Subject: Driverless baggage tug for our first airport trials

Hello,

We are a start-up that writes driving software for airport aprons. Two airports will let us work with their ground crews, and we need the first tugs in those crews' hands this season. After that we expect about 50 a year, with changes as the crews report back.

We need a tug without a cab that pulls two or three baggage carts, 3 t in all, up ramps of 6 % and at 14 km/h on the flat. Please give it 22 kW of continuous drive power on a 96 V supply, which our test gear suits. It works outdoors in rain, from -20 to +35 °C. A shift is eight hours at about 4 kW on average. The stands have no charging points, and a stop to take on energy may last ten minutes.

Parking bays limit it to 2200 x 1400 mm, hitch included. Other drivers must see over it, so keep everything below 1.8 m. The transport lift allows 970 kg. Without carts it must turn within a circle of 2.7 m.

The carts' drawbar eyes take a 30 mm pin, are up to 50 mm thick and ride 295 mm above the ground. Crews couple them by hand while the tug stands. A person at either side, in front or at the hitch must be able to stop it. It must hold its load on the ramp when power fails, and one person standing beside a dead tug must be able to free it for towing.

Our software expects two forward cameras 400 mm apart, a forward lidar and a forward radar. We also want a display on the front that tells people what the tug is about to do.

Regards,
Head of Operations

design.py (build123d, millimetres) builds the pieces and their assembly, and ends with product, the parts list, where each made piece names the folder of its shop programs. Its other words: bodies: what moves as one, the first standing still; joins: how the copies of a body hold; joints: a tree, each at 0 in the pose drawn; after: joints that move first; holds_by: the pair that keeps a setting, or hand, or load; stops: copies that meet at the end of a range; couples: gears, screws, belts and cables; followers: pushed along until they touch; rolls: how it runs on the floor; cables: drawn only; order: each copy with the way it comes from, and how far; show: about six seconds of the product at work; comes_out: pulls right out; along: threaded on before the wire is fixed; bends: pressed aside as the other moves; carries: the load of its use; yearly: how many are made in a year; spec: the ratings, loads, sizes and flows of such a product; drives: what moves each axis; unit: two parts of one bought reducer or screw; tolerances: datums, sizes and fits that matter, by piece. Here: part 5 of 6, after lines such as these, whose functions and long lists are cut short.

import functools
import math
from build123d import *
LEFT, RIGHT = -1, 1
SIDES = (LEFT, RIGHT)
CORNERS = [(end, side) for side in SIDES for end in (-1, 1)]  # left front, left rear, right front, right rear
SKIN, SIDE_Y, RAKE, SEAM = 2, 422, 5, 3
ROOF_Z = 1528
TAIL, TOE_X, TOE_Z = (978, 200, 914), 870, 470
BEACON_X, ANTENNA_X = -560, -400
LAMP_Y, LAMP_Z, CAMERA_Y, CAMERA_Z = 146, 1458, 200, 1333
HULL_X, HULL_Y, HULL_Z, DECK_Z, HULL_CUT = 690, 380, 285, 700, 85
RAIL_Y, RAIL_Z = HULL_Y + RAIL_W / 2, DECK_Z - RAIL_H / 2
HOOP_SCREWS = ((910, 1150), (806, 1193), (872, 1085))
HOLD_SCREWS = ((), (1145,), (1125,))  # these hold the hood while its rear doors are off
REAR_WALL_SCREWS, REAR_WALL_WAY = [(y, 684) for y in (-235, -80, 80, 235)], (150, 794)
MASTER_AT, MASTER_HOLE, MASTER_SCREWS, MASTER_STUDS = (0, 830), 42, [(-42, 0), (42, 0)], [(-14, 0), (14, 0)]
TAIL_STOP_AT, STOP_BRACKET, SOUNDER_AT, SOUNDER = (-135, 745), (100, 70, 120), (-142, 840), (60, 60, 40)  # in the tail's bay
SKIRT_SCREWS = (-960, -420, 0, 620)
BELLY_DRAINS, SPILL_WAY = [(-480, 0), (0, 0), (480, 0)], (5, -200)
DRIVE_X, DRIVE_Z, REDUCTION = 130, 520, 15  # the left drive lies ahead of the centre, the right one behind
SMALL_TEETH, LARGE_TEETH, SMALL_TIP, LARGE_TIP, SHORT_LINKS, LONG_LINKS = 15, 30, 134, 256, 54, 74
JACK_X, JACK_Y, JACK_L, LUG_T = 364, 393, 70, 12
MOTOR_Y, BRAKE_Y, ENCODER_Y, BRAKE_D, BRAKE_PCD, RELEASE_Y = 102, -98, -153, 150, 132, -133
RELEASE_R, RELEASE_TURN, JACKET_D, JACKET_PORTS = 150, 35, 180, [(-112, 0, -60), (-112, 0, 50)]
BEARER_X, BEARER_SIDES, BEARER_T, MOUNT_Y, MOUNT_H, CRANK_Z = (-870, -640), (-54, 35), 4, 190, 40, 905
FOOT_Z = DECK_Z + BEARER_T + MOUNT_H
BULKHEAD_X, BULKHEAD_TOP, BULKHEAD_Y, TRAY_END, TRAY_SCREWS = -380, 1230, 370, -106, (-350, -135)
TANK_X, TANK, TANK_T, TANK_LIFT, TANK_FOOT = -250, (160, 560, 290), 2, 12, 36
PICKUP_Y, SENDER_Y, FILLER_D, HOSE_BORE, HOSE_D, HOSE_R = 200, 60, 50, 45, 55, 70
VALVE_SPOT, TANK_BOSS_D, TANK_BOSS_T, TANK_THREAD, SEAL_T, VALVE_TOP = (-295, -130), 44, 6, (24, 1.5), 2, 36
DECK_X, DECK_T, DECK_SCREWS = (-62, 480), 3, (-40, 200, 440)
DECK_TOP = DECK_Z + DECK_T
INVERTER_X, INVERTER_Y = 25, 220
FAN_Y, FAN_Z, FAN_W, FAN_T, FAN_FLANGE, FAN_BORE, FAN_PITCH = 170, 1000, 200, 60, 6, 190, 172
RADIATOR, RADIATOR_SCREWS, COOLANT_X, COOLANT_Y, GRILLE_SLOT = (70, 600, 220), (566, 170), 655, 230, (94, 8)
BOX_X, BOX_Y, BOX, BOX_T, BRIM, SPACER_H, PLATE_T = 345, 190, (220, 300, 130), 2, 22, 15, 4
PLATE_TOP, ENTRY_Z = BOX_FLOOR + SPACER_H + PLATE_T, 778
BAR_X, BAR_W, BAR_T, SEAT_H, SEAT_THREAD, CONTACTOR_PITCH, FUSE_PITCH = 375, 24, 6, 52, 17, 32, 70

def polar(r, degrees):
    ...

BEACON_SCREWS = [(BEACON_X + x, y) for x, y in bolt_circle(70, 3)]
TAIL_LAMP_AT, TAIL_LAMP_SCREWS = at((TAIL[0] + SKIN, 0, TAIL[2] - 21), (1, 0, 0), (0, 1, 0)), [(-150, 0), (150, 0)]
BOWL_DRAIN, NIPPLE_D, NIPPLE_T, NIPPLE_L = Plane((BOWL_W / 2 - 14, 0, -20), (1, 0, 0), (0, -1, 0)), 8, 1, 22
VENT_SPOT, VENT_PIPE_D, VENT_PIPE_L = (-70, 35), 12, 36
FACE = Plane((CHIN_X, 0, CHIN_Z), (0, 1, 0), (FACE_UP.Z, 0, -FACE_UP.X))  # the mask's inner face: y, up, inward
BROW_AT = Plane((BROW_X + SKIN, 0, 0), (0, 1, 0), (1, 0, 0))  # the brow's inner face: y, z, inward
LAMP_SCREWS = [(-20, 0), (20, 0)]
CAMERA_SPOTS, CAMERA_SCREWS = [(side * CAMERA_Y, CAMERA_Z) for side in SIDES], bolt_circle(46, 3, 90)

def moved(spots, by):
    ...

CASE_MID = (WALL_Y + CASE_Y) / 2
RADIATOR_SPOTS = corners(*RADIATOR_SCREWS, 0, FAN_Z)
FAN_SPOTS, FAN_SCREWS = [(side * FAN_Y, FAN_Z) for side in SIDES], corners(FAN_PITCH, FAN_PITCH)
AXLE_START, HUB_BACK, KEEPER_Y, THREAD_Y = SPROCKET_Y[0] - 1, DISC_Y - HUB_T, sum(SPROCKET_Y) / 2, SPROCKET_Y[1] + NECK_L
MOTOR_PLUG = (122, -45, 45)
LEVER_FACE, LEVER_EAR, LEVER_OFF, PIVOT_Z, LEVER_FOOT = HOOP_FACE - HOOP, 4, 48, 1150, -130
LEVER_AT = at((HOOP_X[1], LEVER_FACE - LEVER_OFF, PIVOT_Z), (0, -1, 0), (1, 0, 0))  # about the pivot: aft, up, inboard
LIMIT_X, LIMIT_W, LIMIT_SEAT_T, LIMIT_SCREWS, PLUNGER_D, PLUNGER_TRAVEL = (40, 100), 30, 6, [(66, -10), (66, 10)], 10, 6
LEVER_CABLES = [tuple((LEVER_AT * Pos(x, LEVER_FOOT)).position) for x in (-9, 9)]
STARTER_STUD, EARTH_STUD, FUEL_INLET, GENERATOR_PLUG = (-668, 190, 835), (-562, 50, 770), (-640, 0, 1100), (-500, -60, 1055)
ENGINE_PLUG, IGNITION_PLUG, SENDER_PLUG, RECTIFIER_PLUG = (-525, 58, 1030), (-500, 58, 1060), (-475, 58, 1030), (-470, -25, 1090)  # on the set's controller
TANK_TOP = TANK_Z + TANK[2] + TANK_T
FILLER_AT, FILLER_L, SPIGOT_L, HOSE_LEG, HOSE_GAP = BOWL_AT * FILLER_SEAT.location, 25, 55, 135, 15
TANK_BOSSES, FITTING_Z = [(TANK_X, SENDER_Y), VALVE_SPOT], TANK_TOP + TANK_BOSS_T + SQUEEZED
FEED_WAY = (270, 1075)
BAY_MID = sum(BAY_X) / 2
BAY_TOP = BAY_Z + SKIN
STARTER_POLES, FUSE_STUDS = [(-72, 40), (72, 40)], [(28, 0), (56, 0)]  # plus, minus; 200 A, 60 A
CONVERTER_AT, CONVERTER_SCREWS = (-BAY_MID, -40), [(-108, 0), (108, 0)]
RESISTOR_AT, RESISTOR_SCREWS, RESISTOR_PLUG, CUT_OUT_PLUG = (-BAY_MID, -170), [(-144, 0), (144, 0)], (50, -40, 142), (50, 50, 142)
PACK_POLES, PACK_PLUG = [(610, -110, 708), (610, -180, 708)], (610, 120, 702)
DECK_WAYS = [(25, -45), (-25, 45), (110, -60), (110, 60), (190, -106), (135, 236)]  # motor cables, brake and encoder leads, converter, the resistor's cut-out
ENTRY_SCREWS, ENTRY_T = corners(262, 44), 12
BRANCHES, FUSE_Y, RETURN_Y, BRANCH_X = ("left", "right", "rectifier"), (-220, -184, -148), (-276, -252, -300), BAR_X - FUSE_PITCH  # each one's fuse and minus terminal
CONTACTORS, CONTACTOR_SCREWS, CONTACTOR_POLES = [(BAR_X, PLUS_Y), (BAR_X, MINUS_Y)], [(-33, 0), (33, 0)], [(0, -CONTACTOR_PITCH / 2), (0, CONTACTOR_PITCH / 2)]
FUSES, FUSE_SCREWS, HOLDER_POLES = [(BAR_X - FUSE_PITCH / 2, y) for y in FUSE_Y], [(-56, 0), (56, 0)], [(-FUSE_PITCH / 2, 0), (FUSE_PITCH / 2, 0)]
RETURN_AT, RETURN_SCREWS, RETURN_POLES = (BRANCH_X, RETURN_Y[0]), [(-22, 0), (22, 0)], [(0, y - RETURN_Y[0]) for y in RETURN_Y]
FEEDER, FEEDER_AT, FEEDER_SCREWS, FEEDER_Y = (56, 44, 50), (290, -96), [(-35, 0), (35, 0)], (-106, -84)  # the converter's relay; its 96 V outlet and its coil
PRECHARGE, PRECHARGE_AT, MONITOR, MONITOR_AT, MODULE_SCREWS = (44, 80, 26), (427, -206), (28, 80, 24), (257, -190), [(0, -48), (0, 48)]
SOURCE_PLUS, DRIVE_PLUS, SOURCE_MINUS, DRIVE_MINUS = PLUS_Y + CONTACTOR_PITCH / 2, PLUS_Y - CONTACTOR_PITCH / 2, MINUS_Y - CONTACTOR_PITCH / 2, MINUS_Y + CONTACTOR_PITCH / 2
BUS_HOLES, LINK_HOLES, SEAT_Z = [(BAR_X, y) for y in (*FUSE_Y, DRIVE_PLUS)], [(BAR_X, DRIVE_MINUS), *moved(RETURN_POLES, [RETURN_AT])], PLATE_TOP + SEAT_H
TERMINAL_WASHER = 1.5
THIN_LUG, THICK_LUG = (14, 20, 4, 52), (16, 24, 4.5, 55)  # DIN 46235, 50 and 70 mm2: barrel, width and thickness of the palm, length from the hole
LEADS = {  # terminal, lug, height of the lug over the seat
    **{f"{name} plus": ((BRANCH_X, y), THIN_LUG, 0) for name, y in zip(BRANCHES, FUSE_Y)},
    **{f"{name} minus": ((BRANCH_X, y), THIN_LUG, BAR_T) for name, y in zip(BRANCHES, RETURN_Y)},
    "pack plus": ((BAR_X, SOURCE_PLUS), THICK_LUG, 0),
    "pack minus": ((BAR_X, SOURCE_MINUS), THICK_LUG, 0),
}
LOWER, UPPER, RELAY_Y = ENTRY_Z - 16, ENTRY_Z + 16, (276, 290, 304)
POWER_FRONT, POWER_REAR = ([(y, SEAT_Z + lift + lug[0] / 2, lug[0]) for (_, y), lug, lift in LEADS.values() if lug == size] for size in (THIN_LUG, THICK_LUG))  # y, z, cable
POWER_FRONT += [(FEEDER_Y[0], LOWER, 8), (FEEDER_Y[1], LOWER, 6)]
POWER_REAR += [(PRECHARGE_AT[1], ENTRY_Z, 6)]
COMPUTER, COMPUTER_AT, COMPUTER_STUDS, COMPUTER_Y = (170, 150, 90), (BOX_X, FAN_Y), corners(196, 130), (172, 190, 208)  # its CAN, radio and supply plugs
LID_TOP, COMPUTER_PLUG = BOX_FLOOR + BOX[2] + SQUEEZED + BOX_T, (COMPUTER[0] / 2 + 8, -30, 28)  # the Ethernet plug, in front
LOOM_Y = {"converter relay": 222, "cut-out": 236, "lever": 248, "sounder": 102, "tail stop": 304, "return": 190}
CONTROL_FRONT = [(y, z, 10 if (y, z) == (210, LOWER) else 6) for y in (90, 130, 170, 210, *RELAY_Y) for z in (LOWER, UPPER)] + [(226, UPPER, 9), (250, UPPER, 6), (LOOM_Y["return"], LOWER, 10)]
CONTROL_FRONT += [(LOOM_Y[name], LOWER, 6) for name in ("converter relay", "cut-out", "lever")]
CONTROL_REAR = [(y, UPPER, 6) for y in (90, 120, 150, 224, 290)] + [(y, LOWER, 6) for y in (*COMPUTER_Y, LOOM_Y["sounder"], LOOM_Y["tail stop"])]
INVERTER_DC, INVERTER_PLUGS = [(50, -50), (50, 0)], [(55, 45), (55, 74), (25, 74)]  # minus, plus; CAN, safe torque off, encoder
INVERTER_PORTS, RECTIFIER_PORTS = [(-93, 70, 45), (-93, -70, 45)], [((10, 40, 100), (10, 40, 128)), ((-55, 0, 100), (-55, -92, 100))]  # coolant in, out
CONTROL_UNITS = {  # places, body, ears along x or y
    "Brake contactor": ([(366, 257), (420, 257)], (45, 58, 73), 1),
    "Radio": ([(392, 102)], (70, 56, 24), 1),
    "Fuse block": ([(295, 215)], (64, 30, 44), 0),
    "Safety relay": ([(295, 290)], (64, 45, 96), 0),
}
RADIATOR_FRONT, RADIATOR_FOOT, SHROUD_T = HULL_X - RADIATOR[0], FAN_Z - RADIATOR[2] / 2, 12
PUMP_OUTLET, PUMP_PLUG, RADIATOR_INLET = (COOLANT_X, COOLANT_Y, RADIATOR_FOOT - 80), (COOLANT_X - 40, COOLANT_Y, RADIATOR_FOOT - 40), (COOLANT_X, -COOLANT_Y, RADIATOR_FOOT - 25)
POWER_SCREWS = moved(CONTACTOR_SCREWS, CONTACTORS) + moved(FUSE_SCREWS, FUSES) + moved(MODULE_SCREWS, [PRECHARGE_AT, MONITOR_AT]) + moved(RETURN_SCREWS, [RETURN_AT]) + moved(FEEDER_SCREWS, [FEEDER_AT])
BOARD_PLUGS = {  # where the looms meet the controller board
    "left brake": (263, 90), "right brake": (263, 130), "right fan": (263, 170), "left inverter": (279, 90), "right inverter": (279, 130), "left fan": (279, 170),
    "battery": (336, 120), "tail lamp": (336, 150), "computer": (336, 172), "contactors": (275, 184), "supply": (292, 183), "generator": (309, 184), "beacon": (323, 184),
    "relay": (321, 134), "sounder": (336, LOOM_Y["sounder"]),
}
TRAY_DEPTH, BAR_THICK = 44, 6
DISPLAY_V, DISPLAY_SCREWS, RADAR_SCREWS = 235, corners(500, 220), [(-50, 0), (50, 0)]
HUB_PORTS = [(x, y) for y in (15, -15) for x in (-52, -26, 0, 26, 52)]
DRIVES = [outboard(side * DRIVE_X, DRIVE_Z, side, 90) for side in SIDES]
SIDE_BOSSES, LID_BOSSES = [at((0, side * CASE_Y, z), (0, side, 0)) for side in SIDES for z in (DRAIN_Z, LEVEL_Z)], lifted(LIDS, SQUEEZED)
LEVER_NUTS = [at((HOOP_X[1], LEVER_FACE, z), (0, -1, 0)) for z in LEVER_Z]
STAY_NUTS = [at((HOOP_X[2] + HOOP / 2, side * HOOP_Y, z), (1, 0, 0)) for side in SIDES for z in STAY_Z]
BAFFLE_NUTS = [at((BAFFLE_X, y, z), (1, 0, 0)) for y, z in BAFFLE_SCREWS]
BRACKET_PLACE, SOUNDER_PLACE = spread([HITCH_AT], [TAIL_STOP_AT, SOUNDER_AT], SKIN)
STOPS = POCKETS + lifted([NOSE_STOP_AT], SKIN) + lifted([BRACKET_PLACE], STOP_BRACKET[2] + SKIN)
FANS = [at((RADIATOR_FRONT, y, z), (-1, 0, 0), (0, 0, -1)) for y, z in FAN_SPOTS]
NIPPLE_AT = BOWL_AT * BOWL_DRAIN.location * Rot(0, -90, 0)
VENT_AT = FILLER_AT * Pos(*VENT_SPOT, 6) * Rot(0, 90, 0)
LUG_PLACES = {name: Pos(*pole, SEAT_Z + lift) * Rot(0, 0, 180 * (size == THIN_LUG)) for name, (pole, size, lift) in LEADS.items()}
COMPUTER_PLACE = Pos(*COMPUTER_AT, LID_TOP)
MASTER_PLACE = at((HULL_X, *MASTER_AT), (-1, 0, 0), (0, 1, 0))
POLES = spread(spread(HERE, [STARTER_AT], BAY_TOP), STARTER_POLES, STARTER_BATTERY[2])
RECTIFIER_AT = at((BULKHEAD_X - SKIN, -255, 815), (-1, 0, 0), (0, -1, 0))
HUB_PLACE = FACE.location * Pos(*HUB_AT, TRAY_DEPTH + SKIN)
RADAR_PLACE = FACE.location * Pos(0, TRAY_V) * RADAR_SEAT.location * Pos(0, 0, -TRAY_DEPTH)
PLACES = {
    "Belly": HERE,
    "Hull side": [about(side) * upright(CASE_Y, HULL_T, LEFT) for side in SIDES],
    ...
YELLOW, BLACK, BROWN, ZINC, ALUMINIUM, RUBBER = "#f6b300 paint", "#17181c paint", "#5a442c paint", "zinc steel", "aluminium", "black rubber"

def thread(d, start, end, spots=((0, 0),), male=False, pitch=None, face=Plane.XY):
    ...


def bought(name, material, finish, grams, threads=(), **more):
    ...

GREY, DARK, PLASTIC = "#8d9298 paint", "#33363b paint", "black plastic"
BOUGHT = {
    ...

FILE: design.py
    "Radiator": bought("liquid cooler 600 x 220 with fan shroud, header tank and pump 12 V 50 W for 10 l/min, 3.2 kW at 30 K", "aluminium 3003-H14", BLACK, 5400,
                       thread(6, HULL_X, HULL_X - 14, RADIATOR_SPOTS, face=Plane.YZ) + thread(5, RADIATOR_FRONT, RADIATOR_FRONT + SHROUD_T, moved(FAN_SCREWS, FAN_SPOTS), face=Plane.YZ)),
    "Plate spacer": bought("hexagon spacer M6 x 15, tapped through", "brass C360", "brass", 12, thread(6, 0, SPACER_H)),
    **{f"{box} entry": bought(f"cable gland plate 280 x 72, {len(ports)} sealed ports with strain relief", "PA6-GF30 V0", PLASTIC, 220, thread(5, 0, ENTRY_T, ENTRY_SCREWS))
       for box, ports in (("Power front", POWER_FRONT), ("Power rear", POWER_REAR), ("Control front", CONTROL_FRONT), ("Control rear", CONTROL_REAR))},
    "Contactor": bought("sealed DC contactor 500 A, coil 12 V 3 W", "PBT-GF30 V0", PLASTIC, 430, thread(8, SEAT_H, SEAT_H - SEAT_THREAD, CONTACTOR_POLES)),

    **{f"{name} fuse": bought(f"fuse {amps} A 150 V DC in holder", "PBT-GF30 V0", "white plastic", 220, thread(8, SEAT_H, SEAT_H - SEAT_THREAD, HOLDER_POLES))
       for name, amps in (("Inverter", 250), ("Rectifier", 300))},
    "Cable lug": bought("crimp lug DIN 46235, 50 mm2, M8", "copper", "tin", 45),
    "Pack lug": bought("crimp lug DIN 46235, 70 mm2, M8", "copper", "tin", 65),
    "Terminal bolt": bought("hexagon screw M8 x 20 with captive conical spring washer", "bolt steel 23MnB4", ZINC, 15, thread(8, 0, TERMINAL_WASHER - 20, male=True)),
    "Precharge unit": bought("precharge unit 47 ohm with relay and coil terminals, 12 V", "PBT-GF30 V0", "grey plastic", 150),
    "Insulation monitor": bought("insulation monitor for 96 V DC with alarm contact, 12 V 2 W", "PBT-GF30 V0", "grey plastic", 80),
    "Minus block": bought("insulated terminal block, three M8 terminals", "PBT-GF30 V0", PLASTIC, 170, thread(8, SEAT_H, SEAT_H - SEAT_THREAD, RETURN_POLES)),
    "Converter relay": bought("two-pole DC relay 150 V 20 A with inrush limiter and two 10 A fuses, coil 12 V 2 W", "PBT-GF30 V0", "grey plastic", 190),
    "Brake contactor": bought("DC contactor, two double-break poles of 20 A inductive at 60 V and a mirror contact, coil 12 V 3 W", "PBT-GF30 V0", "grey plastic", 290),
    "Vision computer": bought("sealed IP67 fanless vision computer 12 V 40 W, with M12 plugs for Ethernet and CAN", "aluminium 6063-T6", DARK, 2400),
    "Radio": bought("radio modem with satellite receiver, inertial unit, two stop contacts and a reset contact, 12 V 5 W", "aluminium 6063-T6", ALUMINIUM, 160),
    "Fuse block": bought("blade fuse block 12 V, 8 ways, with a minus bar", "PBT-GF30 V0", PLASTIC, 90),
    "Safety relay": bought("two-channel safety relay 12 V with reset and feedback inputs, six safety contacts of 8 A and a signal contact", "PC V0", "yellow plastic", 250),
    "Display": bought("sealed outdoor LED matrix display 576 x 288, 12 V 60 W", "PC V0", PLASTIC, 2200, thread(4, TRAY_DEPTH, TRAY_DEPTH - 10, DISPLAY_SCREWS)),
    "Radar": bought("77 GHz radar sensor, 12 V 7 W", "PBT-GF30", PLASTIC, 320, thread(4, TRAY_DEPTH, TRAY_DEPTH - 10, RADAR_SCREWS)),
    "Sensor hub": bought("sealed Ethernet and power distributor 12 V, 9 keyed M12 sockets with fused outlets, L-coded M12 inlet 16 A", "PBT-GF30", "grey plastic", 350),
    "Camera": bought("sealed Ethernet camera, 12 V 3 W", "aluminium 6061-T6", PLASTIC, 220, thread(4, BAR_THICK, BAR_THICK + 12, CAMERA_SCREWS)),
    "Lidar": bought("solid-state lidar, 12 V 12 W", "aluminium 6061-T6", PLASTIC, 650),
    "Work lamp": bought("LED work lamp 12 V 18 W", "aluminium A380", BLACK, 280, thread(5, 0, -12, LAMP_SCREWS)),
    "Work lamp lens": bought("LED work lamp 12 V 18 W", "PC", "white plastic", 25),
    "Lamp bar": bought("LED lamp bar 12 V 18 W", "aluminium A380", BLACK, 260, thread(5, 0, -12, LAMP_SCREWS)),
    "Lamp bar lens": bought("LED lamp bar 12 V 18 W", "PC", "white plastic", 22),
    "Tail lamp": bought("LED tail lamp strip 12 V 4 W", "PC", "#3a2a28 plastic", 110, thread(4, 0, 9, TAIL_LAMP_SCREWS)),
    "Beacon": bought("amber LED beacon 12 V 10 W", "PC", PLASTIC, 170, thread(5, 0, 12, moved(BEACON_SCREWS, [(-BEACON_X, 0)]))),
    "Beacon lens": bought("amber LED beacon 12 V 10 W", "PC", "#f0641e plastic", 130),
    "Antenna": bought("satellite and radio antenna with M16 stud", "ASA", "white plastic", 400, thread(16, 0, -20, male=True)),
    "Stop button": bought("latching emergency stop palm button 88, M22", "PA6-GF30", "#c4121f plastic", 90, thread(22, -SKIN, -16, male=True, pitch=1.5)),
    "Stop switch": bought("sealed contact block, 2 break contacts, with M22 collar nut", "PBT-GF30 V0", PLASTIC, 45, thread(22, -SKIN, -18, pitch=1.5)),
    "Sounder": bought("sealed warning sounder 12 V 5 W, 97 dB", "PA6-GF30", PLASTIC, 160),
}
PAINTED_HEADS = {"Door screw": YELLOW, "Skirt screw": BLACK, "Rear wall screw": BLACK, "Radiator screw": BLACK, "Switch screw": BLACK, "Camera screw": BLACK, "Screen stud": BLACK, "Wheel bolt": BROWN}


def every(name, *numbers):
    return [f"{name}-{k}" for k in numbers or range(1, len(PLACES[name]) + 1)]


def paired(name, host, join):
    """Joins each copy of a piece to its share of the hosts, which are a piece's name or a list of copies."""
    ones, hosts = every(name), every(host) if isinstance(host, str) else host
    return [[ones[k * len(ones) // max(len(ones), len(hosts))], hosts[k * len(hosts) // max(len(ones), len(hosts))], join] for k in range(max(len(ones), len(hosts)))]


def put(names, way=(0, 0, 1), travel=60, **more):
    return [{"put": [copy for name in names.split(", ") for copy in ([name] if name[-1].isdigit() or name[0] == "@" else every(name))], "from": list(way), "travel": travel, **more}]


def first(name):
    return [{"put": [name if name[-1].isdigit() else name + "-1"]}]


def fit(name, travel=40, *numbers, back=False, drop=0):
    """Steps that bring copies in along their own axes, those that point one way together; they may first be lowered into the hull."""
    ways = {}
    for copy in every(name, *numbers):
        way = Plane(PLACES[name][int(copy.rpartition("-")[2]) - 1]).z_dir * (-1 if back else 1)
        ways.setdefault(tuple(round(v, 6) + 0.0 for v in way), []).append(copy)
    return [{"put": copies, **({"path": [[travel * v for v in way], [0, 0, drop]]} if drop else {"from": list(way), "travel": travel})} for way, copies in ways.items()]


def group(name, *steps):
    return [{"group": name, "steps": [step for some in steps for step in some]}]


def led(name, *moves):
    return [{"put": name.split(", "), "path": [list(move) for move in moves]}]


def span(start, count):
    return range(start * count + 1, (start + 1) * count + 1)


PIN_LIFT, CLIP_PULL = 110, 95
DOWN, FORE, AFT, INWARD = (0, 0, -1), (-1, 0, 0), (1, 0, 0), tuple(FACE.z_dir)
WHEELS = ["left front wheel", "left rear wheel", "right front wheel", "right rear wheel"]
SIDE_NAMES = ("left", "right")


def frame_steps():
    steps = first("Belly") + put("Hitch pad", AFT)
    for k, side in enumerate(SIDES, 1):
        steps += group(f"case wall {k}", first(f"Case wall-{k}"), put(f"Reducer pad-{k}", (0, -side, 0))) + put(f"@case wall {k}", travel=450)
    steps += put("Bay tube", travel=320) + put("Case rim")
    for k, side in enumerate(SIDES, 1):
        out = (0, side, 0)
        steps += group(f"hull side {k}", first(f"Hull side-{k}"), fit("Nut ring", 40, *span(k - 1, 2), back=True)) + put(f"@hull side {k}", out)
        steps += put(", ".join(every("Plug boss", *span(k - 1, 2))), out) + put(", ".join(every("Jack lug", *span(k - 1, 2))), out) + put(f"Rail-{k}", out)
    steps += put("Nose tube", travel=80) + put("Front hoop, Middle hoop, Rear hoop") + put("Mask seat, Brow pad", FORE)
    return steps + [step for name in ("Mask dowel", "Hoop nut", "Rail nut", "Belly nut", "Tube nut", "Frame nut", "Belly grommet") for step in fit(name)]


def axle_steps(k):
    side = CORNERS[k - 1][1]
    out, inward = (0, side, 0), (0, -side, 0)
    bearing = lambda n: f"Bearing cup-{n}, Bearing cone-{n}"
    unit = group(f"axle unit {k}", first(f"Axle housing-{k}"), put(bearing(2 * k), out), put(f"Hub seal-{k}", out), put(f"Axle-{k}", out, 270), put(f"Axle spacer-{k}", inward, 230),
                 put(bearing(2 * k - 1), inward, 130), put(f"Locknut-{k}", inward, 110), put(f"Housing O-ring-{k}", inward, 110))
    bolts = [step for name in ("Housing washer", "Housing bolt") for half, way in enumerate((-side, side))
             for step in led(", ".join(every(name, *span(2 * k - 2 + half, 3))), (0, side * 50, 0), (0, 0, way * 100))]
    # The sprocket hangs in the window of its case, in sight and in reach, while the axle enters it
    return (led(f"Axle sprocket-{k}", (0, side * (CASE_MID - KEEPER_Y), 0), (0, 0, 420)) + unit + put(f"@axle unit {k}", out, 130) + bolts + fit("Set screw", 240, k)
            + group(f"jack {k}", first(f"Jack screw-{k}"), fit("Jack nut", JACK_L, k, back=True)) + put(f"@jack {k}", (-CORNERS[k - 1][0], 0, 0), 40))


def drive_steps(k):
    side = SIDES[k - 1]
    lowered = lambda names, travel: led(names, (0, -side * travel, 0), (0, 0, 420))
    return (lowered(f"Reducer O-ring-{k}", 20) + lowered(f"Reducer case-{k}, Reducer output-{k}, Reducer input-{k}", 110) + fit("Reducer bolt", 170, *span(k - 1, 8), drop=350)
            + put(f"Drive sprocket-{k}", (0, side, 0), 110) + fit("End washer", 60, k) + fit("Lock washer", 60, k) + fit("End bolt", 70, k)
            + lowered(f"Motor stator-{k}, Motor rotor-{k}", 52) + fit("Motor screw", 300, *span(k - 1, 4), drop=350)
            + lowered(f"Brake-{k}, Brake disc-{k}", 60) + fit("Brake screw", 72, *span(k - 1, 3), drop=350) + lowered(f"Encoder-{k}", 10) + fit("Encoder screw", 40, *span(k - 1, 2), drop=350)
            + [{"put": [f"{chain}-{k}"], "in_place": "opened"} for chain in ("Short chain", "Long chain")])  # closed with a joining link


def wheel_steps(k):
    out = (0, CORNERS[k - 1][1], 0)
    return (group(f"wheel {k}", first(f"Rim-{k}"), put(f"Wheel disc-{k}", out, 120), fit("Tyre valve", 20, k), [{"put": [f"Tyre-{k}"], "in_place": "opened"}])  # levered over the rim
            + put(f"@wheel {k}", out, 150) + fit("Wheel bolt", 40, *span(k - 1, 6)))


def box_steps(k, entries, plate, lid):
    return (group(f"box {k}", first(f"Box-{k}"), fit("Box nut", 150, *span(k - 1, 6))) + put(f"@box {k}") + [step for name in entries for step in fit(name, 20)] + fit("Entry screw", 20, *span(k - 1, 8))
            + put(", ".join(every("Plate spacer", *span(k - 1, 4))), travel=140) + fit("Box screw", 30, *span(k - 1, 4)) + plate + put(f"@plate {k}", travel=140)
            + fit("Plate screw", 140, *span(k - 1, 4)) + put(f"Box gasket-{k}") + fit("Box washer", 20, *span(k - 1, 6)) + lid + fit("Box lid screw", 20, *span(k - 1, 6)))


POWER_PLATE = group("plate 1", first("Power plate"), put("Contactor, Inverter fuse, Rectifier fuse, Precharge unit, Insulation monitor, Minus block, Converter relay"), fit("Unit screw", 90, *span(0, len(POWER_SCREWS))),
                    put("Bus bar, Link bar"), put("Cable lug, Pack lug"), fit("Terminal bolt"))
CONTROL_PLATE = group("plate 2", first("Control plate"), fit("Standoff", 20, back=True), put(", ".join(CONTROL_UNITS)), fit("Unit screw", 110, *range(len(POWER_SCREWS) + 1, len(PLACES["Unit screw"]) + 1)), put("Controller board"), fit("Board screw"))
CONTROL_LID = group("control lid", first("Control lid"), fit("Computer stud", 20, back=True), put("Vision computer"), fit("Computer nut", 100)) + put("@control lid")
ORDER = [
    *frame_steps(),
    *[step for k in (1, 2, 3, 4) for step in axle_steps(k)],
    *[step for k in (1, 2) for step in drive_steps(k)],
    *[step for name in ("Cover gasket", "Cover washer", "Cover", "Cover screw", "Drain plug") for step in fit(name, 20)],
    *put("Case gasket", travel=50), *fit("Lid washer"),
    *[step for k in (1, 2, 3, 4) for step in group(f"lid {k}", first(f"Case lid-{k}"), put(f"Plug boss-{len(SIDE_BOSSES) + k}"), put(f"Breather-{k}")) + put(f"@lid {k}", travel=50)], *fit("Lid screw", 120),
    *group("hitch", first("Hitch plate"), put("Jaw", AFT), put("Jaw tie", AFT, 160), put("Hitch web"), fit("Buffer")), *put("@hitch", AFT), *fit("Lock washer", 40, 3, 4, 5, 6), *fit("Hitch bolt"),
    *put("Hitch pin", travel=140), *put("Spring clip", (0, -1, 0), CLIP_PULL),
    *led("Battery pack-1", (0, 0, 320), (450, 0, 0)), *fit("Pack bolt", 300),
    *group("front bay", first("Bay tray"), fit("Bay nut"), put("Starter battery, Converter, Brake resistor"), put("Battery clamp", travel=200), fit("Bay screw"), put("Pole fuse")),
    *put("@front bay", travel=320), *fit("Bay tray bolt", 300),
    *group("exhaust", first("Silencer"), put("Exhaust pipe", (0, -1, 0)), put("Exhaust flange"), put("Exhaust gasket")), *put("@exhaust", travel=260),
    *put("Heat shield", travel=200), *fit("Silencer bolt"), *fit("Silencer nut"),
    *group("generator set", [{"put": ["Engine-1", "Generator-1"]}], fit("Generator screw", 240), put("Engine mount", DOWN), fit("Engine bolt"),
           group("rear bearer", first("Engine bearer-2"), fit("Bearer nut", 20), put("Cowl closer", AFT), fit("Closer screw")), put("Engine bearer-1, @rear bearer", DOWN), fit("Mount bolt")),
    *put("@generator set", travel=850), *fit("Bearer bolt"), *fit("Manifold bolt"),
    *group("baffle", first("Air baffle"), fit("Baffle nut"), fit("Intake seal")), *put("@baffle", travel=1100), *fit("Baffle screw"), *put("Baffle flap", DOWN, 200),
    *group("cowl", first("Engine cowl"), fit("Shield nut"), fit("Cowl grommet"), put("Riser shield", DOWN), fit("Shield screw")), *put("@cowl", travel=850), *fit("Cowl screw"),
    {"put": ["Generator seal-1", "Filter seal-1"], "in_place": "opened"}, *put("Left strip", (0, -1, 0)), *put("Right strip", (0, 1, 0)),
    *group("tank", first("Tank shell"), put("Tank top", AFT), put("Tank end-1", (0, -1, 0)), put("Tank end-2", (0, 1, 0)), put("Filler neck, Tank boss"), put("Fuel pickup", travel=300),
           put("Sender seal"), put("Level sender, Vent valve", travel=300)),
    *group("bulkhead", first("Bulkhead"), fit("Bulkhead nut"), fit("Bulkhead grommet", 40, *span(0, 6)), fit("Rectifier"), fit("Rectifier screw"),
           put("@tank"), fit("Tank screw", 320)),
    *put("@bulkhead", travel=850), *fit("Rail screw", 40, *span(0, 4)),
    *group("deck", first("Deck"), fit("Deck nut"), fit("Deck grommet"), box_steps(1, ("Power front entry", "Power rear entry"), POWER_PLATE, put("Box lid")),
           box_steps(2, ("Control front entry", "Control rear entry"), CONTROL_PLATE, CONTROL_LID), put("Inverter"), fit("Deck screw")),
    *put("@deck", travel=850), *fit("Rail screw", 40, *range(5, 11)),
    *led("Release lever-1, Release handle-1", (0, -20, 0), (-120, 0, 0), (0, 0, 560)), *fit("Lever screw", 80), *put("Lever switch, Switch plunger", AFT), *fit("Lever switch screw"),
    *group("rear wall", first("Rear wall"), fit("Stop bracket"), fit("Bulkhead grommet", 40, 7, 8), fit("Stop button", 40, 4), fit("Stop switch", 40, 4, back=True),
           fit("Master switch"), fit("Sounder"), fit("Switch screw"), fit("Switch nut", 70),
           put("Radiator", FORE), fit("Radiator screw"), fit("Fan"), fit("Fan screw", 80)),
    *put("@rear wall", AFT, 200), *fit("Rear wall screw"),
    *group("display", first("Display tray"), fit("Hub nut"), fit("Display", back=True), fit("Radar", back=True), fit("Display screw"), fit("Sensor hub"), fit("Hub screw")),
    *group("mask", first("Mask"), put("Visor", FORE, 120), put("Mask foot", AFT, 100), fit("Screen stud", 20, back=True), put("Window", INWARD, 20), put("@display", INWARD, 20), fit("Screen nut"),
           put("Camera bar", AFT), put("Camera", AFT), put("Camera bezel", FORE), fit("Camera screw"), put("Lidar", AFT), fit("Lidar screw"),
           put("Work lamp-1, Work lamp lens-1", FORE), put("Work lamp-2, Work lamp lens-2", FORE), put("Lamp bar, Lamp bar lens", FORE), fit("Lamp screw")),
    *led("@mask", (0, 0, 12), (-200, 0, 0)), *fit("Mask screw"), *fit("Brow screw", 100),
    *group("nose", first("Nose"), put("Left skirt", (0, -1, 0)), put("Right skirt", (0, 1, 0)), fit("Stop button", 40, 3), fit("Stop switch", 40, 3, back=True)),
    *put("@nose", FORE, 1800), *fit("Skirt screw"),
    *group("hood", first("Roof"), put("Back", AFT), put("Left side", (0, -1, 0)), put("Right side", (0, 1, 0)),
           *[put(f"Side frame-{k}", (0, -side, 0), 20) + put(f"Stop panel-{k}", (0, side, 0)) + put(f"Stop pocket-{k}", (0, -side, 0)) for k, side in enumerate(SIDES, 1)],
           group("bowl", first("Filler bowl"), put("Drain nipple", tuple(Plane(NIPPLE_AT).x_dir)), put("Vent nipple", tuple(Plane(VENT_AT).x_dir)), fit("Filler head", 70), fit("Filler cap")), put("@bowl", (0, 1, 0)),
           fit("Hatch magnet", 40, 1, 2), *[put(f"Hinge pin-{k}, Hinge barrel-{k}", (0, side, 0)) + group(f"hatch {k}", first(f"Hatch-{k}"), fit("Hatch magnet", 40, k + 2)) + put(f"@hatch {k}", (0, side, 0)) for k, side in enumerate(SIDES, 1)],
           group("hose", first("Filler hose"), fit("Hose clip", 40, 1), fit("Hose clip", 40, 2, back=True)), put("@hose", tuple(-Plane(FILLER_AT).z_dir), 50),
           fit("Door nut"), fit("Stop button", 60, 1, 2), fit("Stop switch", 40, 1, 2, back=True), put("Beacon, Beacon lens"), fit("Beacon screw"), put("Antenna"), fit("Antenna nut"),
           fit("Tail lamp"), fit("Tail lamp screw")),
    *put("@hood", travel=1100), *fit("Hood screw", 40, *span(0, 4), *span(3, 4)),
    *[step for k, side in enumerate(SIDES, 1) for step in put(f"Front door-{k}, Rear door-{k}", (0, side, 0))], *fit("Door screw"), *fit("Hood screw", 40, *range(5, 13)),
    *[step for k in (1, 2, 3, 4) for step in wheel_steps(k)],
]

JOINS = [
    # MIG fillets in the hull, frame and hitch
    *[join for name in ("Hull side", "Case wall", "Hitch pad") for join in paired(name, "Belly", "weld")],
    *paired("Case rim", "Case wall", "weld"), *paired("Case rim", "Hull side", "weld"), *paired("Reducer pad", "Case wall", "weld"), *paired("Jack lug", "Hull side", "weld"),
    *paired("Plug boss", every("Hull side", 1, 1, 2, 2) + every("Case lid"), "weld"), *paired("Case rim", "Belly", "weld"), *paired("Nut ring", "Hull side", "weld"),
    *paired("Rail", "Hull side", "weld"), *[join for name in ("Nose tube", "Front hoop", "Middle hoop", "Rear hoop") for join in paired(name, "Rail", "weld")],
    *[join for wall in every("Case wall") for join in paired("Bay tube", [wall], "weld")],
    *paired("Mask seat", "Front hoop", "weld"), *paired("Brow pad", "Front hoop", "weld"), *paired("Mask dowel", "Mask seat", "press"),
    *paired("Jaw", "Hitch plate", "weld"), *paired("Jaw", "Jaw tie", "weld"), *paired("Hitch web", "Hitch plate", "weld"), *paired("Hitch web", ["Jaw-2"], "weld"),
    *paired("Wheel disc", "Rim", "weld"),
    # TIG corner seams, ground flush outside; the side frames are spot-welded
    *[["Roof-1", other, "weld"] for other in ("Back-1", "Left side-1", "Right side-1")], *[["Back-1", other, "weld"] for other in ("Left side-1", "Right side-1")],
    *paired("Side frame", ["Left side-1", "Right side-1"], "weld"), *paired("Stop panel", "Side frame", "weld"), *paired("Stop pocket", "Side frame", "weld"),
    *paired("Filler bowl", ["Side frame-1"], "weld"), *paired("Filler head", "Filler bowl", "weld"), *paired("Drain nipple", "Filler bowl", "weld"), *paired("Vent nipple", "Filler bowl", "weld"),
    *paired("Hinge pin", "Side frame", "weld"), *paired("Hinge barrel", "Hatch", "weld"), *paired("Hatch magnet", every("Side frame") + every("Hatch"), "glue"), *paired("Intake seal", "Air baffle", "glue"),
    *paired("Nose", ["Left skirt-1", "Right skirt-1"], "weld"), *paired("Visor", "Mask", "weld"), *paired("Mask foot", "Mask", "weld"), *paired("Stop bracket", "Rear wall", "weld"),
    *paired("Tank top", "Tank shell", "weld"), *paired("Tank end", "Tank shell", "weld"), *paired("Tank end", "Tank top", "weld"),
    *paired("Filler neck", "Tank top", "weld"), *paired("Fuel pickup", "Tank top", "weld"), *paired("Tank boss", "Tank top", "weld"),
    *paired("Exhaust pipe", "Silencer", "weld"), *paired("Exhaust pipe", "Exhaust flange", "weld"),
    *paired("Baffle flap", "Air baffle", "glue"), *[join for name in ("Left strip", "Right strip") for join in paired(name, ["Air baffle-1", "Engine cowl-1"], "glue")],
    *paired("Hoop nut", [hoop for rows in (HOOP_SCREWS, HOLD_SCREWS) for hoop, heights in zip(("Front hoop-1", "Middle hoop-1", "Rear hoop-1"), rows) for _ in SIDES * len(heights)], "crimp"),
    *paired("Rail nut", [rail for xs in (SKIRT_SCREWS, TRAY_SCREWS, DECK_SCREWS) for rail in every("Rail") for _ in xs], "crimp"), *paired("Belly nut", "Belly", "crimp"),
    *paired("Frame nut", every("Rail") + every("Bay tube"), "crimp"),
    *paired("Tube nut", ["Middle hoop-1"] * len(LEVER_NUTS) + ["Rear hoop-1"] * len(STAY_NUTS) + ["Nose tube-1"] * len(BAFFLE_NUTS), "crimp"),
    *paired("Bearing cup", "Axle housing", "press"), *paired("Bearing cone", "Axle", "press"), *paired("Hub seal", "Axle housing", "press"),
    *paired("Tyre", "Rim", "press"), *paired("Tyre valve", "Rim", "press"), *paired("Pole fuse", "Starter battery", "clamp"),
    *paired("Filler cap", "Filler head", "press"),  # its rubber plug swells when the handle is turned
    *paired("Filler hose", ["Filler head-1", "Filler neck-1"], "press"), *paired("Hose clip", "Filler hose", "clamp"),
    *[join for lamp in ("Work lamp", "Lamp bar", "Beacon") for join in paired(lamp + " lens", lamp, "glue")],  # the lamps come sealed
    *[join for name, host in (("Bay nut", "Bay tray"), ("Bulkhead nut", "Bulkhead"), ("Deck nut", "Deck"), ("Box nut", "Box"), ("Hub nut", "Display tray"), ("Door nut", "Side frame"),
                              ("Bearer nut", ["Engine bearer-2"]), ("Baffle nut", "Air baffle"), ("Shield nut", "Engine cowl"), ("Computer stud", "Control lid"),
                              ("Screen stud", "Mask"), ("Standoff", "Control plate")) for join in paired(name, host, "press")],
]


def cable(d, *route, finish=RUBBER, bend=None):
    """A cable of the frame along straight runs, whose corners are bent at the radius "bend", or at a little over three diameters."""
    route, through = [Vector(p) for p in route], []
    ways = [(b - a).normalized() for a, b in zip(route, route[1:])]
    through.append((route[0], ways[0]))
    for corner, u, v in zip(route[1:], ways, ways[1:]):
        radius, half = bend or 3.15 * d, math.radians(u.get_angle(v) / 2)
        middle = corner + (v - u).normalized() * radius * (1 / math.cos(half) - 1)
        through += [(corner - u * radius * math.tan(half), u)] + [(middle, (u + v).normalized())] * (half > 0.4) + [(corner + v * radius * math.tan(half), v)]
    through.append((route[-1], ways[-1]))
    return {"d": d, "finish": finish, "through": [["frame", [round(c, 2) for c in p], [round(c, 4) for c in way]] for p, way in through]}


def spot(place, x, y, z):
    return tuple((place * Pos(x, y, z)).position)


ORANGE = "#e8620e plastic"
CRANK_STUD, SERVICE_STUD, MINUS_POLE = *(spot(POLES[0], x, y, 22) for x, y in FUSE_STUDS), spot(POLES[1], 0, 0, 0)
SWITCH_OUT, SWITCH_IN = (spot(MASTER_PLACE, *stud, 66) for stud in MASTER_STUDS)
PLUG_Z, COMPUTER_Z, SUPPLY_HOSE_Z, LOOP_X = PLATE_TOP + 18, LID_TOP + COMPUTER_PLUG[2], 745, -135
RISER, ATTIC_Z, HOSE_Z, INVERTER_TOP = 175, 1250, 335, DECK_TOP + 122
RETURN_WAY, RETURN_Z, RETURN_END = (DECK_WAYS[5][0], DECK_WAYS[5][1] - 9), 650, spot(POLES[1], 9, 0, -7)  # the 12 V return shares the cut-out's grommet
BOWDEN_R = 60  # the conduits of the brakes' release cables may be bent to 50
RESISTOR_END, CUT_OUT_END = (spot(Pos(*RESISTOR_AT, BAY_TOP), *end) for end in (RESISTOR_PLUG, CUT_OUT_PLUG))


def from_board(name, z):
    x, y = BOARD_PLUGS[name]
    return (x, y, PLUG_Z), (x, y, z)


def from_hub(port, *rest, d=6):
    x, y = HUB_PORTS[port]
    return cable(d, spot(HUB_PLACE, x, y, 20), spot(HUB_PLACE, x, y, 45), *rest)


def to_brow(y, z, depth):
    return spot(BROW_AT.location, y, z, depth + 45), spot(BROW_AT.location, y, z, depth)


def to_tray(y, v, place=FACE.location):
    return spot(place, y, v, TRAY_DEPTH + 60), spot(place, y, v, TRAY_DEPTH + 8)


def to_stop(place):
    return spot(place, 0, 0, -75), spot(place, 0, 0, -42)


def to_hub(port, off):
    return spot(HUB_PLACE, *HUB_PORTS[port], off), spot(HUB_PLACE, *HUB_PORTS[port], 20)


def lead(name, *rest):
    """A 96 V lead from its lug, through its port."""
    (_, port), size, _ = LEADS[name]
    end = spot(LUG_PLACES[name], size[3], 0, size[0] / 2)
    return cable(size[0], end, (RISER if size == THIN_LUG else 500, port, end[2]), *rest, finish=ORANGE)


def to_inverter(side, terminal, z):
    x, y = INVERTER_X + terminal[0], side * INVERTER_Y + terminal[1]
    return (x, y, z), (x, y, INVERTER_TOP)


def from_relay(k, z, x, rise):
    return (263, RELAY_Y[k], z), (x, RELAY_Y[k], z), (x, RELAY_Y[k], rise)


def jacket(side, k):
    x, y, z = spot(DRIVES[side > 0], *JACKET_PORTS[k])
    return (x, y, HOSE_Z), (x, y, z)


def cold_plate(side, k):
    x, y, z = spot(PLACES["Inverter"][side > 0], *INVERTER_PORTS[k])
    return (LOOP_X, y, z), (x, y, z)


def to_rectifier(k):
    root, tip = (Vector(spot(RECTIFIER_AT, *end)) for end in RECTIFIER_PORTS[k])
    return tuple(tip + (tip - root).normalized() * 65), tuple(tip)


def to_computer(k):
    y = COMPUTER_Y[k]
    return (497, y, LOWER), (497, y, COMPUTER_Z), (COMPUTER_AT[0] + COMPUTER_PLUG[0], y, COMPUTER_Z)


def loom(name, *xs):
    """Points on the line by which a lead leaves the control box."""
    return [(x, LOOM_Y[name], LOWER) for x in xs]


def to_brake(side):
    """The last run of a Bowden cable, through its abutment to the lever."""
    return [spot(DRIVES[side > 0], *polar(RELEASE_R, RELEASE_TURN), z) for z in (215 if side == RIGHT else -20, RELEASE_Y + 6)]


# Supply rails
#   96 V, floating, watched by the insulation monitor. Its sources are the pack (430 A peak on 70 mm2, its own 400 A fuse) and the generator's rectifier (230 A on 50 mm2, 300 A fuse).
#     Inverters, rectifier, chopper and braking resistor lie beyond the two contactors, and draw nothing at rest, so 47 ohm precharge them in about 3 s.
#     On the pack's side lies only the converter's relay (7 A on 2.5 mm2, 10 A fuses), with the converter and the monitor behind it; its coil hangs on the master switch.
#     So a stop leaves only the converter's lead live, and with the master switch off nothing is live beyond the power box and nothing draws on the pack.
#     Each inverter takes 210 A peak on 50 mm2 through a 250 A fuse, and feeds its motor on three cores of 25 mm2.
#     Braking: the pack is charged to 80 % and heated, so that it takes the current; the resistor takes 22 kW, which is all that the motors return at rated torque.
#   12 V: converter (43 A) and starter battery. From the pole's 200 A fuse 25 mm2 run to the starter; from its 60 A fuse 10 mm2 run through the master switch to the fuse block.
#     It feeds the controller board (18 A on 4 mm2, 25 A fuse; each output has its own fuse on the board), the sensor hub (12 A on 2.5 mm2, 15 A fuse),
#     the coolant pump (7.5 A fuse), and through 5 A fuses the computer with the radio, the safety relay with its coils, and the converter's relay with the monitor: 41 A in all.
#     These loads return to the fuse block's minus bar, and from there on 10 mm2 to the battery. The battery's minus, the engine and the frame are bonded.
# Drivers and inputs
#   Motors: the inverters, on CAN from the controller board. Encoders and winding sensors: their inverters.
#   Brakes, fans, beacon, sounder and tail lamp: switches of the controller board. Engine, rectifier and pack: CAN. Fuel level: the engine's controller.
#   Cameras, lidar, radar, display and front lamps: the sensor hub, on Ethernet from the vision computer.
#   The four stop buttons, the release lever's switch, the braking resistor's cut-out and the radio's stop contacts lie in series in both channels of the safety relay,
#     each on a cable of its own; the radio's third contact resets it.
#   The relay's six contacts open the main contactors' coils, each brake contactor's coil, the two safe-torque-off channels of both inverters, and the ignition.
#   Each brake (3.8 A, 4.6 A cold, 6.3 A fuse) is fed through a 20 A pole of both brake contactors in series. If one welds, the other lets the brakes close, and its mirror contact bars the reset.
#     The relay's signal contact also tells the controller board, which then opens its own switches in the brakes' return.
# A cable of several cores is drawn as one, and ends at its plus terminal; small lugs, terminal boots, clips of the thin hoses and the ties at every 250 are left out
CABLES = [
    *[lead(f"left {pole}", (RISER, y, 880), *to_inverter(LEFT, terminal, 880)) for pole, y, terminal in zip(("minus", "plus"), (RETURN_Y[0], FUSE_Y[0]), INVERTER_DC)],
    lead("right minus", (RISER, RETURN_Y[1], 915), (120, -190, 915), *to_inverter(RIGHT, INVERTER_DC[0], 915)),
    lead("right plus", (RISER, FUSE_Y[1], 945), (110, -130, 945), *to_inverter(RIGHT, INVERTER_DC[1], 945)),
    lead("rectifier plus", (RISER, FUSE_Y[2], 990), (-60, -318, 960), (-435, -318, 960), (-435, -318, 903)),
    lead("rectifier minus", (RISER, RETURN_Y[2], 1020), (-100, -318, 1020), (-398, -318, 1020), (-457, -295, 1020), (-457, -295, 903)),
    *[lead(f"pack {pole}", (*at_pack[:2], SEAT_Z + THICK_LUG[0] / 2), at_pack) for pole, at_pack in zip(("plus", "minus"), PACK_POLES)],
    cable(30, GENERATOR_PLUG, (-500, -85, 1055), (-442, -215, 1055), (-442, -215, 903), finish=ORANGE),  # generator
    cable(3, (415, -166, 740), (415, -120, 740), (402, -120, 740)), cable(3, (415, -246, 740), (402, -260, 740)),  # contactor coils
    cable(3, (415, -172, 750), (415, -172, 779), (387, -172, 779)), cable(3, (430, -172, 750), (430, -172, 768), (430, SOURCE_PLUS, 768), (383, SOURCE_PLUS, 768)),  # precharge, across the plus contactor
    cable(4, (318, SOURCE_PLUS, 768), (367, SOURCE_PLUS, 768)), cable(4, (310, -106, 774), (310, -106, 822), (345, SOURCE_MINUS, 822), (345, SOURCE_MINUS, 768), (367, SOURCE_MINUS, 768)),  # pack to the converter's relay
    cable(3, (268, -150, 742), (268, -118, 742)),  # from there to the insulation monitor, 96 V and 12 V
    cable(3, (257, -200, 748), (257, -200, 812), (440, -190, 812), (440, -190, 750)),  # its alarm
    cable(6, *loom("converter relay", 263, 160), (160, FEEDER_Y[1], LOWER), (262, FEEDER_Y[1], LOWER)),  # that relay's coil, from the fuse block
    *[cable(22, *to_inverter(side, (0, 0), 900)[::-1], (x, y, 900), (x, y, DRIVE_Z + MOTOR_PLUG[0]), spot(drive, *MOTOR_PLUG), finish=ORANGE) for side, (x, y), drive in zip(SIDES, DECK_WAYS, DRIVES)],  # motors
    cable(8, (262, FEEDER_Y[0], LOWER), (*DECK_WAYS[4], LOWER), (*DECK_WAYS[4], 674), (170, -8, 680), (-250, -8, 680), (60 - BAY_MID, CONVERTER_AT[1], 600), (60 - BAY_MID, CONVERTER_AT[1], BAY_TOP + 70),
          finish=ORANGE),  # converter
    cable(18, (-427, -230, 730), (-427, -230, 660), (*RESISTOR_END[:2], 600), RESISTOR_END, finish=ORANGE),  # braking resistor
    cable(10, (-60 - BAY_MID, CONVERTER_AT[1], BAY_TOP + 70), (-60 - BAY_MID, CONVERTER_AT[1], 614), (SERVICE_STUD[0], 120, 614), (SERVICE_STUD[0], SERVICE_STUD[1] - 7, 614), finish="red plastic"),  # converter to starter battery
    cable(10, (*CONVERTER_AT, BAY_TOP + 70), (*CONVERTER_AT, MINUS_POLE[2] - 7), (MINUS_POLE[0], 120, MINUS_POLE[2] - 7), spot(POLES[1], 0, -9, -7)),
    cable(10, CRANK_STUD, (*CRANK_STUD[:2], 760), (-555, *STARTER_STUD[1:]), STARTER_STUD, finish="red plastic"),  # starter
    cable(10, MINUS_POLE, (*MINUS_POLE[:2], 680), (*EARTH_STUD[:2], 710), EARTH_STUD),  # engine earth
    cable(8, (BEARER_X[1], -MOUNT_Y, FOOT_Z + 16), (BEARER_X[1], -MOUNT_Y, 800), (BEARER_X[1], -RAIL_Y, 800), (BEARER_X[1], -RAIL_Y, DECK_Z + 9)),  # engine to frame
    cable(10, SERVICE_STUD, (*SERVICE_STUD[:2], 700), (-420, FEED_WAY[0], 850), (-420, *FEED_WAY), (400, *FEED_WAY), (575, SWITCH_IN[1], FEED_WAY[1]), (575, *SWITCH_IN[1:]), SWITCH_IN,
          finish="red plastic"),  # to the master switch
    cable(10, SWITCH_OUT, (575, *SWITCH_OUT[1:]), (575, SWITCH_OUT[1], 980), (182, 210, 980), (182, 210, LOWER), (263, 210, LOWER), finish="red plastic"),  # 12 V feed
    cable(10, (267, 200, LOWER), *loom("return", 250, 200), (*RETURN_WAY, 742), (*RETURN_WAY, RETURN_Z), (-200, RETURN_WAY[1], RETURN_Z), (-330, *RETURN_END[1:]), RETURN_END),  # 12 V return
    cable(6, *from_board("left brake", LOWER), (190, 90, LOWER), (190, 90, 722), (116, 62, 722), (116, 62, 672), (90, 120, 672), (-DRIVE_X, 133, 672), (-DRIVE_X, 133, 610)),
    cable(6, *from_board("right brake", LOWER), (198, 130, LOWER), (198, 130, 722), (198, -58, 722), (116, -58, 722), (116, -58, 680), (DRIVE_X, -133, 680), (DRIVE_X, -133, 610)),
    cable(6, (-DRIVE_X, 170, 562), (-DRIVE_X, 170, 654), (-20, 150, 654), (60, 56, 672), (103, 56, 672), (103, 56, 850), *to_inverter(LEFT, INVERTER_PLUGS[2], 850)),  # left encoder
    cable(6, (DRIVE_X, -170, 562), (DRIVE_X, -170, 664), (103, -62, 664), (103, -62, 864), (50, 130, 864), *to_inverter(RIGHT, INVERTER_PLUGS[2], 864)),  # right encoder
    cable(6, *from_board("left inverter", UPPER), (200, 90, UPPER), (200, 90, 876), *to_inverter(LEFT, INVERTER_PLUGS[0], 876)),
    cable(6, *from_board("right inverter", UPPER), (200, 130, UPPER), (200, 130, 864), *to_inverter(RIGHT, INVERTER_PLUGS[0], 864)),

    *[cable(6, *from_board(f"{name} fan", z), (178, 170, z), (178, side * 8, z), (500, side * 8, z), spot(fan, 160, 0, FAN_T / 2), spot(fan, FAN_W / 2 + 4, 0, FAN_T / 2))
      for name, side, z, fan in zip(SIDE_NAMES, SIDES, (UPPER, LOWER), FANS)],
    cable(6, (318, 224, 768), (318, 224, UPPER), (500, 224, UPPER), (570, *PUMP_PLUG[1:]), PUMP_PLUG),  # coolant pump
    cable(6, *from_board("generator", UPPER), (250, 210, UPPER), (200, 210, UPPER), (200, 210, 900), (200, 234, 960), (-100, 312, 960), (-440, 312, 960), (ENGINE_PLUG[0], 160, ENGINE_PLUG[2]), ENGINE_PLUG),
    cable(6, RECTIFIER_PLUG, (*RECTIFIER_PLUG[:2], 1135), (-407, -255, 1135), (-407, -255, 903)),  # engine controller to rectifier
    cable(5, (TANK_X, SENDER_Y, FITTING_Z + 16), (TANK_X, SENDER_Y, 1090), (-320, PICKUP_Y, 1090), (-420, PICKUP_Y, 1090), (SENDER_PLUG[0], 130, SENDER_PLUG[2]), SENDER_PLUG),  # fuel level
    cable(6, *from_board("beacon", UPPER + 10), (255, 250, UPPER), (200, 250, UPPER), (200, 250, 1280), (-85, 130, 1440), (BEACON_X, 0, 1470), (BEACON_X, 0, ROOF_Z - 10)),
    cable(6, *from_board("battery", UPPER), (*PACK_PLUG[:2], UPPER), PACK_PLUG),
    cable(6, *from_board("tail lamp", UPPER), (740, *REAR_WALL_WAY), (900, 0, TAIL[2] - 21), spot(TAIL_LAMP_AT, 0, 0, -10)),
    cable(6, (392, 90, PLATE_TOP + 24), (392, 90, UPPER), (495, 90, UPPER), (495, 90, 1190), (-85, 20, 1450), (ANTENNA_X, 0, 1470), (ANTENNA_X, 0, ROOF_Z - 18)),  # antenna
    # Into the safety relay: left, right, nose and tail button, release lever, the resistor's cut-out, radio
    cable(6, *from_relay(1, UPPER, 200, 1130), (100, RELAY_Y[1], 1130), (-120, -230, 1130), (-190, -305, 1060), *to_stop(STOPS[0])),
    cable(6, *from_relay(1, LOWER, 185, 1075), (-200, 312, 1075), *to_stop(STOPS[1])),
    cable(6, *from_relay(2, LOWER, 185, ATTIC_Z), (-900, RELAY_Y[2], ATTIC_Z), (-1003, RELAY_Y[2], 1060), (-1003, RELAY_Y[2], 800), *to_stop(STOPS[2])),
    cable(6, *loom("tail stop", 327, 560), (560, TAIL_STOP_AT[0], LOWER), (660, *TAIL_STOP_AT), to_stop(STOPS[3])[1]),
    cable(6, (280, 267.5, LOWER), *loom("lever", 280, 185), (185, LOOM_Y["lever"], PIVOT_Z), spot(LEVER_AT, 200, 0, 0), spot(LEVER_AT, LIMIT_X[1] + 12, 0, 0)),
    cable(6, (312, 267.5, LOWER), *loom("cut-out", 312, DECK_WAYS[5][0]), (*DECK_WAYS[5], 672), (-250, DECK_WAYS[5][1], 672), (*CUT_OUT_END[:2], 672), CUT_OUT_END),
    cable(6, (372, 111, PLATE_TOP + 24), (372, 111, 810), (350, 278, 810), (327, 278, 810)),
    # Out of it: main contactors' coils, each brake contactor's coil and mirror contact, the signal to the board, left and right safe torque off, ignition
    cable(6, (327, 290, UPPER), (520, 290, UPPER), (520, 290, 860), (520, PRECHARGE_AT[1], 860), (520, PRECHARGE_AT[1], ENTRY_Z), (*PRECHARGE_AT, ENTRY_Z), (*PRECHARGE_AT, PLATE_TOP + PRECHARGE[2])),
    cable(4, (327, 275, 780), (343.5, 275, 780)), cable(4, (327, 302, 745), (420, 302, 745), (420, 286, 745)),
    cable(4, *from_board("relay", 812), (318, 267.5, 812)),
    cable(6, *from_relay(0, LOWER, 150, 888), (150, 60, 888), *to_inverter(LEFT, INVERTER_PLUGS[1], 888)),
    cable(6, *from_relay(2, UPPER, 200, 850), (185, 345, 850), *to_inverter(RIGHT, INVERTER_PLUGS[1], 850)),
    cable(6, *from_relay(0, UPPER, 200, 970), (-100, 318, 970), (-420, 318, 970), (IGNITION_PLUG[0], 160, IGNITION_PLUG[2]), IGNITION_PLUG),
    # The brakes' supply, from the board through both brake contactors and back
    *[cable(4, *[(x + dx, y, z) for x, y, z in from_board("contactors", top)], (unit[0], 240, top), (unit[0], 240, PLATE_TOP + CONTROL_UNITS["Brake contactor"][1][2]))
      for dx, top, unit in zip((-4, 4), (820, 826), CONTROL_UNITS["Brake contactor"][0])],
    cable(4, (388.5, 257, 780), (397.5, 257, 780)),
    cable(4, (295, 230, 750), (295, 267.5, 750)),  # fuse block to safety relay
    *[cable(5, *[(x + 4 * k, y + 2 * k, z) for x, y, z in from_board("supply", 760)], (BOARD_PLUGS["supply"][0] + 4 * k, 202, 760)) for k in (-1, 1)],  # the board's plus and minus
    cable(6, *from_board("computer", LOWER), *to_computer(0)), cable(6, (327, COMPUTER_Y[2], LOWER), *to_computer(2)),  # the computer's CAN and supply
    cable(6, (375, 130, 738), (375, 186, 738), (425, COMPUTER_Y[1], LOWER), *to_computer(1)),  # its radio
    cable(6, *from_board("sounder", LOWER), *loom("sounder", 545), (545, SOUNDER_AT[0], LOWER), (545, *SOUNDER_AT), spot(SOUNDER_PLACE, 0, 0, -10)),
    cable(9, (300, 222, 768), (270, 226, UPPER), (165, 226, UPPER), (165, 226, ATTIC_Z), (-900, 226, ATTIC_Z), *to_hub(9, 66)),  # the hub's supply
    cable(6, spot(COMPUTER_PLACE, -COMPUTER_PLUG[0], *COMPUTER_PLUG[1:]), *[(222, COMPUTER_AT[1] + COMPUTER_PLUG[1], z) for z in (COMPUTER_Z, ATTIC_Z)],
          (180, 250, ATTIC_Z), (-900, 250, ATTIC_Z), (-960, 200, 1180), *to_hub(8, 56)),  # its Ethernet
    from_hub(0, *to_brow(-CAMERA_Y, CAMERA_Z, 60)), from_hub(4, *to_brow(CAMERA_Y, CAMERA_Z, 60)), from_hub(5, *to_tray(-40, DISPLAY_V)), from_hub(6, *to_tray(0, 0, RADAR_PLACE)),
    from_hub(2, (-930, 90, 1260), *to_brow(0, CAMERA_Z, 98)),
    *[from_hub(port, (-900, y + 40, 1290), (-900, y + 20, 1420), *to_brow(y, LAMP_Z, 8)) for port, y in ((3, LAMP_Y), (1, -LAMP_Y))],
    from_hub(7, (-975, 106, 1140), (-880, 100, 1290), (-880, 30, 1420), *to_brow(0, LAMP_Z, 8)),
    cable(12, (TANK_X, PICKUP_Y, TANK_TOP + 40), (TANK_X, PICKUP_Y, 1100), (-480, PICKUP_Y, 1100), (-560, 0, 1100), FUEL_INLET),  # fuel hose
    cable(12, spot(NIPPLE_AT, NIPPLE_L, 0, 0), spot(NIPPLE_AT, 55, 0, 0), (-85, -350, 980), (-85, -350, 680), (*SPILL_WAY, 670), (*SPILL_WAY, HULL_Z - 15)),  # the filler bowl's drain, to the ground
    cable(18, (*VALVE_SPOT, FITTING_Z + VALVE_TOP), (*VALVE_SPOT, 1108), spot(VENT_AT, 80, 0, 0), spot(VENT_AT, VENT_PIPE_L, 0, 0)),  # the tank's vent, rising all the way
    # Coolant: from the pump through the right inverter, the left one, the rectifier, the left motor and the right one to the radiator
    cable(20, PUMP_OUTLET, (COOLANT_X, COOLANT_Y, SUPPLY_HOSE_Z), (505, 364, SUPPLY_HOSE_Z), (160, 364, SUPPLY_HOSE_Z), (0, 368, 862), (LOOP_X, 368, 862), *cold_plate(RIGHT, 0)),
    cable(20, *cold_plate(RIGHT, 1)[::-1], *cold_plate(LEFT, 0)),
    cable(20, cold_plate(LEFT, 1)[1], (-100, *cold_plate(LEFT, 1)[1][1:]), (-215, -396, SUPPLY_HOSE_Z), (to_rectifier(0)[0][0], -396, SUPPLY_HOSE_Z), *to_rectifier(0)),
    cable(20, *to_rectifier(1)[::-1], (-255, -100, 650), (-255, -100, HOSE_Z), *jacket(LEFT, 0)),
    cable(20, *jacket(LEFT, 1)[::-1], *jacket(RIGHT, 1)),
    cable(20, *jacket(RIGHT, 0)[::-1], (270, -COOLANT_Y, HOSE_Z), (270, -COOLANT_Y, 600), (COOLANT_X, -COOLANT_Y, 600), RADIATOR_INLET),
    *[cable(7, start, (*start[:2], 684), (start[0], to_brake(side)[0][1], 684), *to_brake(side), bend=BOWDEN_R) for side, start in zip(SIDES, LEVER_CABLES)],  # the brakes' Bowden cables
]

END_PIECES = ("End washer", "Lock washer", "End bolt")
AXLE_PIECES = ("Tyre", "Rim", "Tyre valve", "Wheel disc", "Axle", "Locknut", "Axle spacer", "Axle sprocket", "Set screw")
SPEED = 3000 / (2 * REDUCTION) * 6  # degrees a second at the wheel
GEARING = 0.9 * REDUCTION * LARGE_TEETH / SMALL_TEETH

product = {
    "name": "Cabless baggage tug",
    "yearly": 50,
